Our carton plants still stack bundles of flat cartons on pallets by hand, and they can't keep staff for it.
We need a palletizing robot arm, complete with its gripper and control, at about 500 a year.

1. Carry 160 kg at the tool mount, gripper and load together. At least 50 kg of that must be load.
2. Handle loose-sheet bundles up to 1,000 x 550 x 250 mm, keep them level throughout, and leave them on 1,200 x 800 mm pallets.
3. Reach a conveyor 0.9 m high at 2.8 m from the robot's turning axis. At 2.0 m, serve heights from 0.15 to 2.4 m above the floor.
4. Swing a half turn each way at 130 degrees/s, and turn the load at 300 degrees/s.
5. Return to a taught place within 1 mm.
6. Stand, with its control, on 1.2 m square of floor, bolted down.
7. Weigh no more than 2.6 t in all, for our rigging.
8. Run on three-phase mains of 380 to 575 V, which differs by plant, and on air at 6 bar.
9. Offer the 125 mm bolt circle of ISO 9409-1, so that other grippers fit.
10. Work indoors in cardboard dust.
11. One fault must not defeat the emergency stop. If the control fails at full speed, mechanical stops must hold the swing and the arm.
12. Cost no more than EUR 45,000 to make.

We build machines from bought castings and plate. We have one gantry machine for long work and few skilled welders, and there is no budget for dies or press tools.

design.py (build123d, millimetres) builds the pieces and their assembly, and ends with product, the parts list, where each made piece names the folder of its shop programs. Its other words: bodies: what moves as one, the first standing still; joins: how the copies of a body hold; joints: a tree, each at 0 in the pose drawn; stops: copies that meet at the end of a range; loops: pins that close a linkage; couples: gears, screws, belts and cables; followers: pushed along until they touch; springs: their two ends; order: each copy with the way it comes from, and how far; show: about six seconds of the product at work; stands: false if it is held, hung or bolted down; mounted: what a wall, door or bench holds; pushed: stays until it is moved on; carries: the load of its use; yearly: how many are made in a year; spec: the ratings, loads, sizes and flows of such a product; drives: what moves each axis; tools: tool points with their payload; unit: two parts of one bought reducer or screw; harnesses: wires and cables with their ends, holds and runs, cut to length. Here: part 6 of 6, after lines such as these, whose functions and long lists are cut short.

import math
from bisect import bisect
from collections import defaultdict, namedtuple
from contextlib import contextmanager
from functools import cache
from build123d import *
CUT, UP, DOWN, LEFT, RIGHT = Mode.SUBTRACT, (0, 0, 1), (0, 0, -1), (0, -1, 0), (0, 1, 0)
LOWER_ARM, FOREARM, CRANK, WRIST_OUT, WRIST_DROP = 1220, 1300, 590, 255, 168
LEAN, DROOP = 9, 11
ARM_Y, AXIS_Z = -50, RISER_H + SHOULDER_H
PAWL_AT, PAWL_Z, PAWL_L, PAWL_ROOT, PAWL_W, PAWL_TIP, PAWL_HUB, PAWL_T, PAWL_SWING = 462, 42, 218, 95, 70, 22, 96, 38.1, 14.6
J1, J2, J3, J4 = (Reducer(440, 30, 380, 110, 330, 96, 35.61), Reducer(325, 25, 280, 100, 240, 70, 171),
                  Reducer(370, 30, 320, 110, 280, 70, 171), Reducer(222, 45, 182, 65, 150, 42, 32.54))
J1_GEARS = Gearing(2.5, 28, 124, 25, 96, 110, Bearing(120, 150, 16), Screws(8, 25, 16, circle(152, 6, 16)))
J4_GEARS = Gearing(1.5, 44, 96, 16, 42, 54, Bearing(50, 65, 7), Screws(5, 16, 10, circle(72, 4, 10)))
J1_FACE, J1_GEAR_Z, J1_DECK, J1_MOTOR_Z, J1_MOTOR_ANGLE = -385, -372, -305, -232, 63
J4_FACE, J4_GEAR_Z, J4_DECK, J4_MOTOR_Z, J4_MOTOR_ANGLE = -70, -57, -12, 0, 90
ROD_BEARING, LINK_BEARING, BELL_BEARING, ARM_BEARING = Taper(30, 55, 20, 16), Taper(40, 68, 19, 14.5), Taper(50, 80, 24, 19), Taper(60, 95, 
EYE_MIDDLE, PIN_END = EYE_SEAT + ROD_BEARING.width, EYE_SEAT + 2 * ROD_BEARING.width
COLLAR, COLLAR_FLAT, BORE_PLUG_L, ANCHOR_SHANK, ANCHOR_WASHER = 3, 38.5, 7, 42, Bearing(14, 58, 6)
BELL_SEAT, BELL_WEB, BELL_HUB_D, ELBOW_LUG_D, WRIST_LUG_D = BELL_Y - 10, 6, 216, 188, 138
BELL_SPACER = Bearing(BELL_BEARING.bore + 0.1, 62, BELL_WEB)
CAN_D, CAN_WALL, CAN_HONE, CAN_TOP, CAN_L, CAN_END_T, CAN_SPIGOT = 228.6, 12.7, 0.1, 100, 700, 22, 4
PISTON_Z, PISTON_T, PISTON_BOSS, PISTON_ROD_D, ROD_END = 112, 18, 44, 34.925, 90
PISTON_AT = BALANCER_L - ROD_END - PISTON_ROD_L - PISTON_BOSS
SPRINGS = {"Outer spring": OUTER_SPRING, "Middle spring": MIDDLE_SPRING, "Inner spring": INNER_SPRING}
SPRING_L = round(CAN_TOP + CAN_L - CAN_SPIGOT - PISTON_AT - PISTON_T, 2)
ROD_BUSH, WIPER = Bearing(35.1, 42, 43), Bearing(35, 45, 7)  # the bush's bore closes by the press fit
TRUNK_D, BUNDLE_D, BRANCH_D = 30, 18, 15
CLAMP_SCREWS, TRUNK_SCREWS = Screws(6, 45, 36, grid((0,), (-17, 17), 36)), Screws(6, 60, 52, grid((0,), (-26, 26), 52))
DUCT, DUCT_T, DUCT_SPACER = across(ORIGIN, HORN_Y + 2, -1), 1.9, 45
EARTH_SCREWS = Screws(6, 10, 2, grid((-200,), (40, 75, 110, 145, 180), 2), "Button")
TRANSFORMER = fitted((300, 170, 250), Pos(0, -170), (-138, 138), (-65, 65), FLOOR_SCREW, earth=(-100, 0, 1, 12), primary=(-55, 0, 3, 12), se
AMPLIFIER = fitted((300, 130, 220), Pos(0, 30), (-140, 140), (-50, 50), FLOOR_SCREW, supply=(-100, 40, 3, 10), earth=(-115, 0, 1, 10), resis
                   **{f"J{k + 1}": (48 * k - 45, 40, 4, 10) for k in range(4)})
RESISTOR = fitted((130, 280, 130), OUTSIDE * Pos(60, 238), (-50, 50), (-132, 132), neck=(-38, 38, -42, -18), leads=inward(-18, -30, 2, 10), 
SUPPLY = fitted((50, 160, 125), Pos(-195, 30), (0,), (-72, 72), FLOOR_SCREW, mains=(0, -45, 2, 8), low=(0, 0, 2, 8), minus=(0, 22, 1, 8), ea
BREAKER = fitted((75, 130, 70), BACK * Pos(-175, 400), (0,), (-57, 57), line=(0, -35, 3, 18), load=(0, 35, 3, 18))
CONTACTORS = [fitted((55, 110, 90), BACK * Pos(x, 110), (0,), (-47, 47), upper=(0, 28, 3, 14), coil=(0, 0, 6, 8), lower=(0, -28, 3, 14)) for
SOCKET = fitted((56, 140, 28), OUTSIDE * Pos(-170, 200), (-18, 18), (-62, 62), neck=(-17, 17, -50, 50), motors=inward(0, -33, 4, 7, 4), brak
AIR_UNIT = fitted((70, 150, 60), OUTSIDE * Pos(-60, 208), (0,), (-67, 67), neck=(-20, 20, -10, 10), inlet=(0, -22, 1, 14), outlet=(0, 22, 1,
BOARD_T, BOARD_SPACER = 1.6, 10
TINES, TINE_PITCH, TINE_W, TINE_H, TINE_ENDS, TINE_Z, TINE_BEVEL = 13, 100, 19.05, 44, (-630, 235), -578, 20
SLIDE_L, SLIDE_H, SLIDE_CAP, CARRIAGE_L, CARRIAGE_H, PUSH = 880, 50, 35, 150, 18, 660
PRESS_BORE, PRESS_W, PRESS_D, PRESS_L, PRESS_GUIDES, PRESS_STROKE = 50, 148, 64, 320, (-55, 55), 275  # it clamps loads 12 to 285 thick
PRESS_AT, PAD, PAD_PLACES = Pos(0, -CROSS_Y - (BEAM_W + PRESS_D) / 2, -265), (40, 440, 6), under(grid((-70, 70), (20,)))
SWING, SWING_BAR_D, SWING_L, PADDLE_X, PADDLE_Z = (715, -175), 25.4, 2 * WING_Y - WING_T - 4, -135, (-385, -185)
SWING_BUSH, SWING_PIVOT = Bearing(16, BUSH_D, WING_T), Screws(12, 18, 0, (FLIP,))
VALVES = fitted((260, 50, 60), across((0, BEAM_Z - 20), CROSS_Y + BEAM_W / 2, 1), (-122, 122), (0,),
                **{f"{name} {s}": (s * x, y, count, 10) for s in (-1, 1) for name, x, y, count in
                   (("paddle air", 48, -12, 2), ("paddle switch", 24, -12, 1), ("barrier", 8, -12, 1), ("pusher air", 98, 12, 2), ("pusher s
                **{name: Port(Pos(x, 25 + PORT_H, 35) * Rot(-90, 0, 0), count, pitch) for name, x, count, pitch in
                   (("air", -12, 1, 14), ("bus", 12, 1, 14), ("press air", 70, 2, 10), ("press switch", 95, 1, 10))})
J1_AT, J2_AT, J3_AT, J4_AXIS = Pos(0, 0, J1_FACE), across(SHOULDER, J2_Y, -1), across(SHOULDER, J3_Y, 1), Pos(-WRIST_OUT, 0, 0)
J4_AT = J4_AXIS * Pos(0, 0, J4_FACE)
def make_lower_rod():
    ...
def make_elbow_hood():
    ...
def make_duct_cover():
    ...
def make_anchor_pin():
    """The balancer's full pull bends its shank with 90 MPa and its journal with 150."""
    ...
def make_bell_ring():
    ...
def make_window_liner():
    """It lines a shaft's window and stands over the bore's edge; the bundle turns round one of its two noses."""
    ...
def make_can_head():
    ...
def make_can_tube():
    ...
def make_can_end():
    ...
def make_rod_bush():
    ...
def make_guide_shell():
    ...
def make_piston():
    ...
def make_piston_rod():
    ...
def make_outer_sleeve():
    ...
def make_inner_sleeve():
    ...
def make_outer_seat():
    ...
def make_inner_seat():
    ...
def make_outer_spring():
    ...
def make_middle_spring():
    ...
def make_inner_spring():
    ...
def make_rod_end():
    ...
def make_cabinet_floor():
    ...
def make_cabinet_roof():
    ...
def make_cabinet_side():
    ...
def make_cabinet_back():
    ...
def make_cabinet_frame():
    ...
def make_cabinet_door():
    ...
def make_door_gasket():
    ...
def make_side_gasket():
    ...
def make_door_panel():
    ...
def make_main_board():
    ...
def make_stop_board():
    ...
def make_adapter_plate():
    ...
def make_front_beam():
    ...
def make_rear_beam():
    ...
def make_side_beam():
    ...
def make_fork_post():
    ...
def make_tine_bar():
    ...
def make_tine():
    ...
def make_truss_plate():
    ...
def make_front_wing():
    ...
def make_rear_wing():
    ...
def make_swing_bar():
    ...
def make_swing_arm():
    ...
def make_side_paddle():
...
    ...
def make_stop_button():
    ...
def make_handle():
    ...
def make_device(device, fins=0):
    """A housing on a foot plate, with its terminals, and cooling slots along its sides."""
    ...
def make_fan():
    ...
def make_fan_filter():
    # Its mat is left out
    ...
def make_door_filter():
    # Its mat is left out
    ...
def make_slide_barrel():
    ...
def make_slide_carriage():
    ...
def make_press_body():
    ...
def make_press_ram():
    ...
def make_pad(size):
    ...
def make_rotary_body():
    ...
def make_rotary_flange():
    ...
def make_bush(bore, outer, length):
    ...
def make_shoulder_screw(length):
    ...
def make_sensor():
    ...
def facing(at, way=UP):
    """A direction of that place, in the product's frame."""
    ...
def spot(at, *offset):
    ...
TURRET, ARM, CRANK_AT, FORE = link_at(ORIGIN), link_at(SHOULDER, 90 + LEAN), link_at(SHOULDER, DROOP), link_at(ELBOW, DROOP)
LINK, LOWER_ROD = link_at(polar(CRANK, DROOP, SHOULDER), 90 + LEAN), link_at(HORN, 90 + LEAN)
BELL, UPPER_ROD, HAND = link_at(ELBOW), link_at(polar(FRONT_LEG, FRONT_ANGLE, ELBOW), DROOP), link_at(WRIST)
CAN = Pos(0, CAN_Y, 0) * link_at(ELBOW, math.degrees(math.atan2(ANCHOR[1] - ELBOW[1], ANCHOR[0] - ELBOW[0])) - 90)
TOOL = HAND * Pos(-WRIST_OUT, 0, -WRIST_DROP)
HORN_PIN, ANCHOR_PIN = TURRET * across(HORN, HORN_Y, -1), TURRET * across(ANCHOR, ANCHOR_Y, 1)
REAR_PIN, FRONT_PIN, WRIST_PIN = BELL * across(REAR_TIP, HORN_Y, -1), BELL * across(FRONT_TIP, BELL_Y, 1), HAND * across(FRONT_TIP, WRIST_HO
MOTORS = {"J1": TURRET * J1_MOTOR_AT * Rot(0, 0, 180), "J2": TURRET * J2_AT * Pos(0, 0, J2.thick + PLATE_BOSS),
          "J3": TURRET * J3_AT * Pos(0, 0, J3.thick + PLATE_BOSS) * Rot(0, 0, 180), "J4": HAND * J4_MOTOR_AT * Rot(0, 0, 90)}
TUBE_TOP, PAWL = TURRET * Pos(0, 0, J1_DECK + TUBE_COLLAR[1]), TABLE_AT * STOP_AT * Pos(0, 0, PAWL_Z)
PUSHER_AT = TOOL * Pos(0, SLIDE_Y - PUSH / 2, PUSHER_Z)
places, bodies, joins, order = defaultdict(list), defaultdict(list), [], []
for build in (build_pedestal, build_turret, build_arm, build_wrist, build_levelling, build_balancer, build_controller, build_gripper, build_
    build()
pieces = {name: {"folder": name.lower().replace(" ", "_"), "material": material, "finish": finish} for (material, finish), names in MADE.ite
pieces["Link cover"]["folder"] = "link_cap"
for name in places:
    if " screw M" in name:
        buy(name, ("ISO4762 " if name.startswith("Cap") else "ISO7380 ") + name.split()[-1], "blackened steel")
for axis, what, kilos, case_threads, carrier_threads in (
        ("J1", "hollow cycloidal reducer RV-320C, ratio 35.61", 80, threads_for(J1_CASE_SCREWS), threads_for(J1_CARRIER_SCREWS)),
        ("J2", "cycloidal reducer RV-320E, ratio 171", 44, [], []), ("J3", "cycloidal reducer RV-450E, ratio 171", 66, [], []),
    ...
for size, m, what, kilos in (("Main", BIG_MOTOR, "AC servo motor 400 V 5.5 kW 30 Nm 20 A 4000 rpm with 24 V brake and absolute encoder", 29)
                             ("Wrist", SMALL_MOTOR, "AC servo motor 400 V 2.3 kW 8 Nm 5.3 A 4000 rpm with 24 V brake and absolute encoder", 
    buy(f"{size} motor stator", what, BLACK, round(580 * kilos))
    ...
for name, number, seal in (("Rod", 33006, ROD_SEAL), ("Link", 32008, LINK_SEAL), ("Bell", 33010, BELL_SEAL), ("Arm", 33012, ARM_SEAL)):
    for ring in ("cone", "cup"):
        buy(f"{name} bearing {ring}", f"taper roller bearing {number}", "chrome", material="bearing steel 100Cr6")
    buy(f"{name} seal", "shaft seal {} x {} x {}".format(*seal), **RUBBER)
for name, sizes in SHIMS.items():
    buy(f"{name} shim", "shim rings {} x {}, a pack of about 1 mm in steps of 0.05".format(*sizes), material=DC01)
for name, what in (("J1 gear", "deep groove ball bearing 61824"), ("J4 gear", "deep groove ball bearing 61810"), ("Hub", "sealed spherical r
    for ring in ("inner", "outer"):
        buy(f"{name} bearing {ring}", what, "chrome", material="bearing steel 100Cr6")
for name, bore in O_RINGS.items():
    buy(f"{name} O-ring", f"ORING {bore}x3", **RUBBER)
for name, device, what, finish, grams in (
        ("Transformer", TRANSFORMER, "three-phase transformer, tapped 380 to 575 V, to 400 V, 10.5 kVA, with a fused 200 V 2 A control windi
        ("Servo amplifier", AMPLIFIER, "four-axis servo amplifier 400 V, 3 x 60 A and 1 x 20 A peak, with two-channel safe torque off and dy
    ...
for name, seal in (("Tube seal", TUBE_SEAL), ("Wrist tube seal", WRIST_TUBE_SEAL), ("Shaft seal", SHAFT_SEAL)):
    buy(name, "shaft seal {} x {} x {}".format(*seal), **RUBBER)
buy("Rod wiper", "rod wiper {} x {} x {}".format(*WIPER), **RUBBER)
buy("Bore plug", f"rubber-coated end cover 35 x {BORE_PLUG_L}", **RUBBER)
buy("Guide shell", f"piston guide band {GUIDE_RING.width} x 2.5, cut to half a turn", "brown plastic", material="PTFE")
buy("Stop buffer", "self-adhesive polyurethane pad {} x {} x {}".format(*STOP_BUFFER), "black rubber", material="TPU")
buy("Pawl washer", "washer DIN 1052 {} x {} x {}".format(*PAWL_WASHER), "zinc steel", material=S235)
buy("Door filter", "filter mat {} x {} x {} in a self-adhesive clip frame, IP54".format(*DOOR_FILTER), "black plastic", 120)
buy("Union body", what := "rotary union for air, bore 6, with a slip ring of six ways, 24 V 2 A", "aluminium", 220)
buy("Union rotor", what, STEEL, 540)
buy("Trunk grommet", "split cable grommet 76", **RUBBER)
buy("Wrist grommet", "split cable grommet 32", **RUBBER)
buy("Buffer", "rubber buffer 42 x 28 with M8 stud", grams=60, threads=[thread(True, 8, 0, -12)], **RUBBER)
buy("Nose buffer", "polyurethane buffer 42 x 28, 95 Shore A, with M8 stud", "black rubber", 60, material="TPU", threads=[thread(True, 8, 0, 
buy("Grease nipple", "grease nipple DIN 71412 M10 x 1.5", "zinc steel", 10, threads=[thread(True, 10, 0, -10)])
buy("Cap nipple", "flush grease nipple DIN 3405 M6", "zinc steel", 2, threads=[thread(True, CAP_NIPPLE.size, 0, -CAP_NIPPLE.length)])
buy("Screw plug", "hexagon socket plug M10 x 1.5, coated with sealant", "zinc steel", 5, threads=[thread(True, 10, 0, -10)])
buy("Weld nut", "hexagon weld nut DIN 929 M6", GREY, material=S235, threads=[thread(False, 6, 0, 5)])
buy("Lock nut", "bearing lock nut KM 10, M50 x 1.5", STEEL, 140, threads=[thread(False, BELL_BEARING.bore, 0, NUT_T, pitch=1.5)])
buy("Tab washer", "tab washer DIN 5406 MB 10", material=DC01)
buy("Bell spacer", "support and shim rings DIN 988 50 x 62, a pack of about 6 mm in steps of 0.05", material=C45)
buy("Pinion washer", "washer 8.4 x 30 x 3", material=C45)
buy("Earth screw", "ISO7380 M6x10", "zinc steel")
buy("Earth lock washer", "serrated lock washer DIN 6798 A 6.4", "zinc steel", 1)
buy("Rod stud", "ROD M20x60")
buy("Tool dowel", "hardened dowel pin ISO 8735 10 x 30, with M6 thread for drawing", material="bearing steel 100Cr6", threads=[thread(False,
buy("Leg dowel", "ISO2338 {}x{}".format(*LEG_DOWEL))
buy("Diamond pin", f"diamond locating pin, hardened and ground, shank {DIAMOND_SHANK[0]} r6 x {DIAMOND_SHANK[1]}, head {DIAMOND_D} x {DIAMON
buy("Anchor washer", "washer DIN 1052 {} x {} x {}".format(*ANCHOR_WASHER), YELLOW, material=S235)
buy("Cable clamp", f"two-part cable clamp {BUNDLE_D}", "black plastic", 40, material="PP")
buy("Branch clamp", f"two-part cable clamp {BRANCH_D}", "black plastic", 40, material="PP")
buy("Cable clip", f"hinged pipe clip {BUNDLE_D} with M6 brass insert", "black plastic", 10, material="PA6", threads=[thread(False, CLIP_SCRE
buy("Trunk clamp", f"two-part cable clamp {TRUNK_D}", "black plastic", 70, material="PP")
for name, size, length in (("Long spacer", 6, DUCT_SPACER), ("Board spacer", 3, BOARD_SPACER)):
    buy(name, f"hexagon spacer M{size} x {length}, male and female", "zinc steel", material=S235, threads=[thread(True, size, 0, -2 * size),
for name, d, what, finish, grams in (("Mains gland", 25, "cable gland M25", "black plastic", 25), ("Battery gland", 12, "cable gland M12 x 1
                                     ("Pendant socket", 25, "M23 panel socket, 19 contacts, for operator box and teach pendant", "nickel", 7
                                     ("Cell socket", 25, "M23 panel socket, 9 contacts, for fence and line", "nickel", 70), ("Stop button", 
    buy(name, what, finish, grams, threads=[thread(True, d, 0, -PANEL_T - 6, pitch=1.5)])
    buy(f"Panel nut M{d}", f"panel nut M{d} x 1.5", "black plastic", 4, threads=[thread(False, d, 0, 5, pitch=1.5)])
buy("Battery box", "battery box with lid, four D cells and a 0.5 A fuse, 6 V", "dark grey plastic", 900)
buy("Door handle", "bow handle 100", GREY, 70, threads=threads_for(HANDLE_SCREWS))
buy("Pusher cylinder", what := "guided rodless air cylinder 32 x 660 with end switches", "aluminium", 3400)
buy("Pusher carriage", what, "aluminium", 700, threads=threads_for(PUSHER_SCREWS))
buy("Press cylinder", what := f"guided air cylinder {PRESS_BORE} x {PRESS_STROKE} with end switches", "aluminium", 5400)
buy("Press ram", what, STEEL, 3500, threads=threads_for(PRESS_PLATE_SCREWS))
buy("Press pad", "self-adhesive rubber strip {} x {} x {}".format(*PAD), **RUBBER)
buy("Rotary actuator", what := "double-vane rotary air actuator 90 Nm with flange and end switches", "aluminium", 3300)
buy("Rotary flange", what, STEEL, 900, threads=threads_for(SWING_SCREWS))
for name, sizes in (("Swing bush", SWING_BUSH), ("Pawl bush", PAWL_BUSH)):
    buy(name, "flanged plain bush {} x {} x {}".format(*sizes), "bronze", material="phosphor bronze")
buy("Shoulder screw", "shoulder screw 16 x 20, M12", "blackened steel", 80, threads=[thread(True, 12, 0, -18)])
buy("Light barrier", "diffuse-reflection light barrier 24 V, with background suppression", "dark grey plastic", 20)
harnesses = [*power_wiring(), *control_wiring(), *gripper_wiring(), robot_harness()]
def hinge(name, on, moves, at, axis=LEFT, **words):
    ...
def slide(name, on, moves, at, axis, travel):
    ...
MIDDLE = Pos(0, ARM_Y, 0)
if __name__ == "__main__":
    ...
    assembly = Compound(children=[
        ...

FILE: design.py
        *[at * make_cup(BELL_BEARING) for at in places["Bell bearing cup"]],  # Bell bearing cup
        places["Lock nut"][0] * make_lock_nut(),  # Lock nut-1
        places["Tab washer"][0] * make_tab_washer(),  # Tab washer-1
        places["Bell spacer"][0] * make_ring(*BELL_SPACER),  # Bell spacer-1
        *[at * make_window_liner() for at in places["Window liner"]],  # Window liner
        places["Bell ring"][0] * make_bell_ring(),  # Bell ring-1
        places["Lower rod"][0] * make_lower_rod(),  # Lower rod-1
        places["Anchor pin"][0] * make_anchor_pin(),  # Anchor pin-1
        places["Anchor washer"][0] * make_ring(*ANCHOR_WASHER),  # Anchor washer-1
        places["Can end"][0] * make_can_end(),  # Can end-1
        places["Rod bush"][0] * make_rod_bush(),  # Rod bush-1
        places["Rod wiper"][0] * make_seal(*WIPER),  # Rod wiper-1
        places["Inner sleeve"][0] * make_inner_sleeve(),  # Inner sleeve-1
        places["Outer sleeve"][0] * make_outer_sleeve(),  # Outer sleeve-1
        places["Inner seat"][0] * make_inner_seat(),  # Inner seat-1
        places["Outer seat"][0] * make_outer_seat(),  # Outer seat-1
        places["Can tube"][0] * make_can_tube(),  # Can tube-1
        places["Outer spring"][0] * make_outer_spring(),  # Outer spring-1

        places["Middle spring"][0] * make_middle_spring(),  # Middle spring-1
        places["Inner spring"][0] * make_inner_spring(),  # Inner spring-1
        places["Piston rod"][0] * make_piston_rod(),  # Piston rod-1
        places["Piston"][0] * make_piston(),  # Piston-1
        *[at * make_guide_shell() for at in places["Guide shell"]],  # Guide shell
        places["Can head"][0] * make_can_head(),  # Can head-1
        places["Rod stud"][0] * make_stud(),  # Rod stud-1
        places["Rod end"][0] * make_rod_end(),  # Rod end-1
        places["Cabinet floor"][0] * make_cabinet_floor(),  # Cabinet floor-1
        *[at * make_weld_nut() for at in places["Weld nut"]],  # Weld nut
        places["Cabinet back"][0] * make_cabinet_back(),  # Cabinet back-1
        places["Cabinet frame"][0] * make_cabinet_frame(),  # Cabinet frame-1
        places["Cabinet roof"][0] * make_cabinet_roof(),  # Cabinet roof-1
        places["Stop button"][0] * make_stop_button(),  # Stop button-1
        places["Panel nut M22"][0] * make_gland_nut(22),  # Panel nut M22-1
        places["Mains gland"][0] * make_gland(25, 12),  # Mains gland-1
        *[at * make_gland_nut(25) for at in places["Panel nut M25"]],  # Panel nut M25
        places["Pendant socket"][0] * make_panel_socket(),  # Pendant socket-1
        places["Cell socket"][0] * make_panel_socket(),  # Cell socket-1
        places["Battery gland"][0] * make_gland(12, 5),  # Battery gland-1
        places["Panel nut M12"][0] * make_gland_nut(12),  # Panel nut M12-1
        *[at * make_ring(6.4, 11, EARTH_SCREWS.grip) for at in places["Earth lock washer"]],  # Earth lock washer
        *[at * make_screw("Button", 6, 10) for at in places["Earth screw"]],  # Earth screw
        *[at * make_spacer(3, BOARD_SPACER) for at in places["Board spacer"]],  # Board spacer
        places["Main board"][0] * make_main_board(),  # Main board-1
        places["Stop board"][0] * make_stop_board(),  # Stop board-1
        places["Breaker"][0] * make_device(BREAKER),  # Breaker-1
        *[at * make_device(CONTACTORS[0]) for at in places["Contactor"]],  # Contactor
        places["Fan"][0] * make_fan(),  # Fan-1
        places["Fan filter"][0] * make_fan_filter(),  # Fan filter-1
        places["Robot socket"][0] * make_device(SOCKET),  # Robot socket-1
        places["Air unit"][0] * make_device(AIR_UNIT),  # Air unit-1
        places["Servo amplifier"][0] * make_device(AMPLIFIER, 14),  # Servo amplifier-1
        places["Transformer"][0] * make_device(TRANSFORMER, 2),  # Transformer-1
        places["Power supply"][0] * make_device(SUPPLY),  # Power supply-1
        places["Braking resistor"][0] * make_device(RESISTOR, 8),  # Braking resistor-1
        *[at * make_cabinet_side() for at in places["Cabinet side"]],  # Cabinet side
        *[at * make_side_gasket() for at in places["Side gasket"]],  # Side gasket
        places["Cabinet door"][0] * make_cabinet_door(),  # Cabinet door-1
        places["Door gasket"][0] * make_door_gasket(),  # Door gasket-1
        places["Door filter"][0] * make_door_filter(),  # Door filter-1
        places["Door panel"][0] * make_door_panel(),  # Door panel-1
        *[at * make_handle() for at in places["Door handle"]],  # Door handle
        *[at * make_tool_dowel() for at in places["Tool dowel"]],  # Tool dowel
        places["Adapter plate"][0] * make_adapter_plate(),  # Adapter plate-1
        places["Front beam"][0] * make_front_beam(),  # Front beam-1
        places["Rear beam"][0] * make_rear_beam(),  # Rear beam-1
        *[at * make_side_beam() for at in places["Side beam"]],  # Side beam
        *[at * make_fork_post() for at in places["Fork post"]],  # Fork post
        *[at * make_front_wing() for at in places["Front wing"]],  # Front wing
        *[at * make_rear_wing() for at in places["Rear wing"]],  # Rear wing
        places["Tine bar"][0] * make_tine_bar(),  # Tine bar-1
        places["Truss plate"][0] * make_truss_plate(),  # Truss plate-1
        *[at * make_tine() for at in places["Tine"]],  # Tine
        *[at * make_slide_barrel() for at in places["Pusher cylinder"]],  # Pusher cylinder
        *[at * make_slide_carriage() for at in places["Pusher carriage"]],  # Pusher carriage
        *[at * make_bush(*SWING_BUSH) for at in places["Swing bush"]],  # Swing bush
        *[at * make_swing_bar() for at in places["Swing bar"]],  # Swing bar
        *[at * make_swing_arm() for at in places["Swing arm"]],  # Swing arm
        *[at * make_side_paddle() for at in places["Side paddle"]],  # Side paddle
        *[at * make_shoulder_screw(20) for at in places["Shoulder screw"]],  # Shoulder screw
        *[at * make_rotary_body() for at in places["Rotary actuator"]],  # Rotary actuator
        *[at * make_rotary_flange() for at in places["Rotary flange"]],  # Rotary flange
        *[at * make_sensor() for at in places["Light barrier"]],  # Light barrier
        places["Pusher"][0] * make_pusher(),  # Pusher-1
        *[at * make_pusher_rib() for at in places["Pusher rib"]],  # Pusher rib
        places["Valve terminal"][0] * make_device(VALVES),  # Valve terminal-1
        places["Press cylinder"][0] * make_press_body(),  # Press cylinder-1
        places["Press ram"][0] * make_press_ram(),  # Press ram-1
        places["Press plate"][0] * make_press_plate(),  # Press plate-1
        *[at * make_pad(PAD) for at in places["Press pad"]],  # Press pad
        *[at * make_cable_clip() for at in places["Cable clip"]],  # Cable clip
        *[at * make_clamp(BUNDLE_D, CLAMP_SCREWS) for at in places["Cable clamp"]],  # Cable clamp
        *[at * make_clamp(BRANCH_D, CLAMP_SCREWS) for at in places["Branch clamp"]],  # Branch clamp
        *[at * make_spacer(6, DUCT_SPACER) for at in places["Long spacer"]],  # Long spacer
        places["Trunk clamp"][0] * make_clamp(TRUNK_D, TRUNK_SCREWS),  # Trunk clamp-1
        places["Duct cover"][0] * make_duct_cover(),  # Duct cover-1
        places["Elbow hood"][0] * make_elbow_hood(),  # Elbow hood-1
        *[at * make_screw("Button", 5, 16) for at in places["Button screw M5x16"]],  # Button screw M5x16
        *[at * make_screw("Button", 6, 10) for at in places["Button screw M6x10"]],  # Button screw M6x10
        *[at * make_screw("Button", 6, 12) for at in places["Button screw M6x12"]],  # Button screw M6x12
        *[at * make_screw("Button", 6, 16) for at in places["Button screw M6x16"]],  # Button screw M6x16
        *[at * make_screw("Button", 6, 25) for at in places["Button screw M6x25"]],  # Button screw M6x25
        *[at * make_screw("Cap", 3, 6) for at in places["Cap screw M3x6"]],  # Cap screw M3x6
        *[at * make_screw("Cap", 4, 16) for at in places["Cap screw M4x16"]],  # Cap screw M4x16
        *[at * make_screw("Cap", 4, 20) for at in places["Cap screw M4x20"]],  # Cap screw M4x20
        *[at * make_screw("Cap", 4, 45) for at in places["Cap screw M4x45"]],  # Cap screw M4x45
        *[at * make_screw("Cap", 5, 10) for at in places["Cap screw M5x10"]],  # Cap screw M5x10
        *[at * make_screw("Cap", 5, 16) for at in places["Cap screw M5x16"]],  # Cap screw M5x16
        *[at * make_screw("Cap", 6, 16) for at in places["Cap screw M6x16"]],  # Cap screw M6x16
        *[at * make_screw("Cap", 6, 20) for at in places["Cap screw M6x20"]],  # Cap screw M6x20
        *[at * make_screw("Cap", 6, 25) for at in places["Cap screw M6x25"]],  # Cap screw M6x25
        *[at * make_screw("Cap", 6, 35) for at in places["Cap screw M6x35"]],  # Cap screw M6x35
        *[at * make_screw("Cap", 6, 45) for at in places["Cap screw M6x45"]],  # Cap screw M6x45
        *[at * make_screw("Cap", 6, 60) for at in places["Cap screw M6x60"]],  # Cap screw M6x60
        *[at * make_screw("Cap", 6, 70) for at in places["Cap screw M6x70"]],  # Cap screw M6x70
        *[at * make_screw("Cap", 8, 16) for at in places["Cap screw M8x16"]],  # Cap screw M8x16
        *[at * make_screw("Cap", 8, 25) for at in places["Cap screw M8x25"]],  # Cap screw M8x25
        *[at * make_screw("Cap", 8, 60) for at in places["Cap screw M8x60"]],  # Cap screw M8x60
        *[at * make_screw("Cap", 10, 30) for at in places["Cap screw M10x30"]],  # Cap screw M10x30
        *[at * make_screw("Cap", 10, 35) for at in places["Cap screw M10x35"]],  # Cap screw M10x35
        *[at * make_screw("Cap", 10, 50) for at in places["Cap screw M10x50"]],  # Cap screw M10x50
        *[at * make_screw("Cap", 12, 25) for at in places["Cap screw M12x25"]],  # Cap screw M12x25
        *[at * make_screw("Cap", 12, 35) for at in places["Cap screw M12x35"]],  # Cap screw M12x35
        *[at * make_screw("Cap", 12, 55) for at in places["Cap screw M12x55"]],  # Cap screw M12x55
        *[at * make_screw("Cap", 12, 65) for at in places["Cap screw M12x65"]],  # Cap screw M12x65
        *[at * make_screw("Cap", 12, 70) for at in places["Cap screw M12x70"]],  # Cap screw M12x70
        *[at * make_screw("Cap", 16, 30) for at in places["Cap screw M16x30"]],  # Cap screw M16x30
        *[at * make_screw("Cap", 16, 50) for at in places["Cap screw M16x50"]],  # Cap screw M16x50
        *[at * make_screw("Cap", 16, 65) for at in places["Cap screw M16x65"]],  # Cap screw M16x65
        *[at * make_screw("Cap", 16, 70) for at in places["Cap screw M16x70"]],  # Cap screw M16x70
        *[at * make_screw("Cap", 16, 120) for at in places["Cap screw M16x120"]],  # Cap screw M16x120
        *[at * make_screw("Cap", 16, 130) for at in places["Cap screw M16x130"]],  # Cap screw M16x130
        *[at * make_screw("Cap", 20, 50) for at in places["Cap screw M20x50"]],  # Cap screw M20x50
        *[at * make_screw("Cap", 20, 55) for at in places["Cap screw M20x55"]],  # Cap screw M20x55
    ])

product = {
    "name": "Four-axis palletizing robot with fork gripper",
    "yearly": 500,
    "pieces": pieces,
    "bodies": bodies,
    "joins": joins,
    "joints": [
        hinge("J1", "base", "turret", TURRET * J1_AT, UP, range=[-180, 180]),
        hinge("pawl", "base", "pawl", PAWL * Pos(0, 0, PAWL_T / 2), UP, range=[-PAWL_SWING, PAWL_SWING]),
        # J2 and J3 have their full ranges here, but the controller also keeps J3 - J2 within the elbow's range, so that the drive loop never folds flat,
        # and keeps the gripper off the pedestal and motors
        # Buffers stand 1 degree past each end of the elbow's range, and 1 past J2's forward end
        hinge("J2", "turret", "lower arm", TURRET * J2_AT, range=[-44 - LEAN, 100 - LEAN], after={"J3": 26 - DROOP}),
        hinge("J3", "turret", "crank", TURRET * J3_AT, range=[-10 - DROOP, 126 - DROOP], after={"J2": 59 - LEAN}),
        hinge("elbow", "lower arm", "forearm", FORE * MIDDLE, range=[-76, 68]),
        hinge("link", "crank", "drive link", LINK * MIDDLE, range=[-68, 76]),
        hinge("horn", "turret", "lower rod", HORN_PIN * Pos(0, 0, EYE_MIDDLE), range=[-44 - LEAN, 100 - LEAN]),
        hinge("bell", "forearm", "bell crank", BELL * Pos(0, BELL_SEAT - BELL_BEARING.width, 0), range=[DROOP - 126, DROOP + 10]),
        hinge("upper rod", "bell crank", "upper rod", FRONT_PIN * Pos(0, 0, EYE_MIDDLE), range=[-10 - DROOP, 126 - DROOP]),
        hinge("wrist", "forearm", "wrist", HAND * MIDDLE, range=[DROOP - 126, DROOP + 10]),
        hinge("J4", "wrist", "tool", HAND * J4_AT, UP, range=[-270, 270]),
        hinge("can", "lower arm", "can", CAN, range=[-15, 10]),
        slide("piston", "can", "piston", CAN * Pos(0, 0, CAN_TOP + CAN_L), facing(CAN), [-5, 328]),
        *[hinge(f"{axis} rotor", "wrist" if axis == "J4" else "turret", f"{axis} rotor", at, UP if axis in ("J1", "J4") else LEFT) for axis, at in MOTORS.items()],
        hinge("J1 sun", "turret", "J1 sun", TURRET * Pos(0, 0, J1_GEAR_Z + 37), UP),
        hinge("J4 sun", "wrist", "J4 sun", HAND * J4_AXIS * Pos(0, 0, J4_GEAR_Z + 23), UP),
        slide("pusher", "tool", "pusher", PUSHER_AT, RIGHT, [0, PUSH]),
        slide("press", "tool", "press", TOOL * PRESS_AT, DOWN, [0, PRESS_STROKE]),
        hinge("outer paddle", "tool", "outer paddle", TOOL * Pos(-SWING[0], 0, SWING[1]), LEFT, range=[0, 20]),
        hinge("inner paddle", "tool", "inner paddle", TOOL * Pos(SWING[0], 0, SWING[1]), RIGHT, range=[0, 20]),  # both set by the actuators' stop screws
    ],
    "followers": [{"joint": "pawl", "between": ["Stop pawl-1", "Stop pin-1"], "pushed": True}],
    "stops": [{"joint": "pawl", "at": way * PAWL_SWING, "between": [f"Stop buffer-{k}", "Stop block-1"]} for k, way in ((1, 1), (2, -1))],
    "loops": [{"between": pair, "at": spot(at), "axis": LEFT} for pair, at in (
        (["drive link", "forearm"], FORE * Pos(CRANK, ARM_Y, 0)), (["lower rod", "bell crank"], REAR_PIN * Pos(0, 0, EYE_MIDDLE)),
        (["upper rod", "wrist"], WRIST_PIN * Pos(0, 0, EYE_MIDDLE)), (["piston", "turret"], ANCHOR_PIN * Pos(0, 0, EYE_MIDDLE)))],
    "couples": [
        *[{"follows": f"{axis} rotor", "drive": axis, "ratio": r.ratio, "between": [f"{axis} input gear-1", f"{axis} reducer carrier-1"], "unit": True} for axis, r in (("J2", J2), ("J3", J3))],
        *[{"follows": f"{axis} sun", "drive": axis, "ratio": ratio, "between": [f"{axis} sun gear-1", f"{axis} reducer carrier-1"], "unit": True} for axis, ratio in (("J1", -J1.ratio), ("J4", J4.ratio))],
        *[{"follows": f"{axis} rotor", "drive": f"{axis} sun", "ratio": -g.wheel / g.pinion, "between": [f"{axis} pinion-1", f"{axis} centre gear-1"]} for axis, g in (("J1", J1_GEARS), ("J4", J4_GEARS))],
    ],
    # The coils lie in the can and are listed with its body, though their upper ends go with the piston
    "springs": [{"copy": f"{name}-1", "from": ["piston", spot(CAN, 0, 0, PISTON_AT + PISTON_T + spring.steps[0])], "to": ["can", spot(CAN, 0, 0, PISTON_AT + PISTON_T + SPRING_L - spring.steps[1])]}
                for name, spring in SPRINGS.items()],
    # Ratings: the lesser of the reducer's and of the motor's stall torque x ratio x 0.8; air at 6 bar
    # With 160 kg on the flange, J3 holds 2910 Nm at most; J2 holds 6930 Nm, of which the balancer leaves it 2430
    "drives": [
        {"joint": "J1", "by": ["Main motor stator-1", "Main motor rotor-1"], "rated": 3136, "peak": 7840, "speed": 130, "brake": True},
        {"joint": "J2", "by": ["Main motor stator-3", "Main motor rotor-3"], "rated": 3136, "peak": 7840, "speed": 130, "brake": True},
        {"joint": "J3", "by": ["Main motor stator-2", "Main motor rotor-2"], "rated": 4100, "peak": 11025, "speed": 135, "brake": True},
        {"joint": "J4", "by": ["Wrist motor stator-1", "Wrist motor rotor-1"], "rated": 450, "peak": 1225, "speed": 300, "brake": True},
        {"joint": "pusher", "by": ["Pusher cylinder-1", "Pusher carriage-1"], "rated": 800, "peak": 960, "speed": 800},  # the sum of both cylinders
        {"joint": "press", "by": ["Press cylinder-1", "Press ram-1"], "rated": 990, "peak": 1180, "speed": 400},
        {"joint": "outer paddle", "by": ["Rotary actuator-1", "Rotary flange-1"], "rated": 80, "peak": 90, "speed": 90},
        {"joint": "inner paddle", "by": ["Rotary actuator-2", "Rotary flange-2"], "rated": 80, "peak": 90, "speed": 90},
    ],
    "tools": [{"on": "Tool flange-1", "at": spot(TOOL), "payload_kg": 160}],  # gripper and load together
    "harnesses": harnesses,
    "order": order,
    "show": [
        {"move": {"J2": 20, "J3": 45}, "seconds": 1},
        {"move": {"press": 235, "outer paddle": 15, "inner paddle": 15}, "seconds": 0.5},
        {"move": {"J2": 8, "J3": 22}, "seconds": 0.6},
        {"move": {"J1": 90, "J4": -90}, "seconds": 1},
        {"move": {"J2": 42, "J3": 52}, "seconds": 0.7},
        {"move": {"press": 0, "outer paddle": 0, "inner paddle": 0}, "seconds": 0.5},
        {"move": {"pusher": PUSH}, "seconds": 0.9},
        {"move": {"J1": 0, "J2": 0, "J3": 0, "J4": 0, "pusher": 0}, "seconds": 1.3},
    ],
    "carries": [{"on": [f"Tine-{k + 1}" for k in range(TINES)], "newtons": 700}],
    "stands": False,
    "mounted": ["Riser foot-1"],
    # 1940 kg with pedestal and controller; riser 300 kg and gripper 105 kg are estimates. The watts are the mean of a cycle; air runs only in hoses and bought units
    "spec": {"grams": 2345000, "volts": 400, "watts": 3000, "mates": [["Tool flange-1", "PCD 125"]],
             # The press's 1180 N and a narrow load of 50 kg, on the middle three tines
             "loads": [{"on": f"Tine-{TINES // 2 + 1 + k}", "newtons": 560, "way": DOWN, "at": spot(TOOL, k * TINE_PITCH, (PRESS_AT * PAD_PLACES[0]).position.Y, TINE_Z)} for k in (-1, 0, 1)]},
}
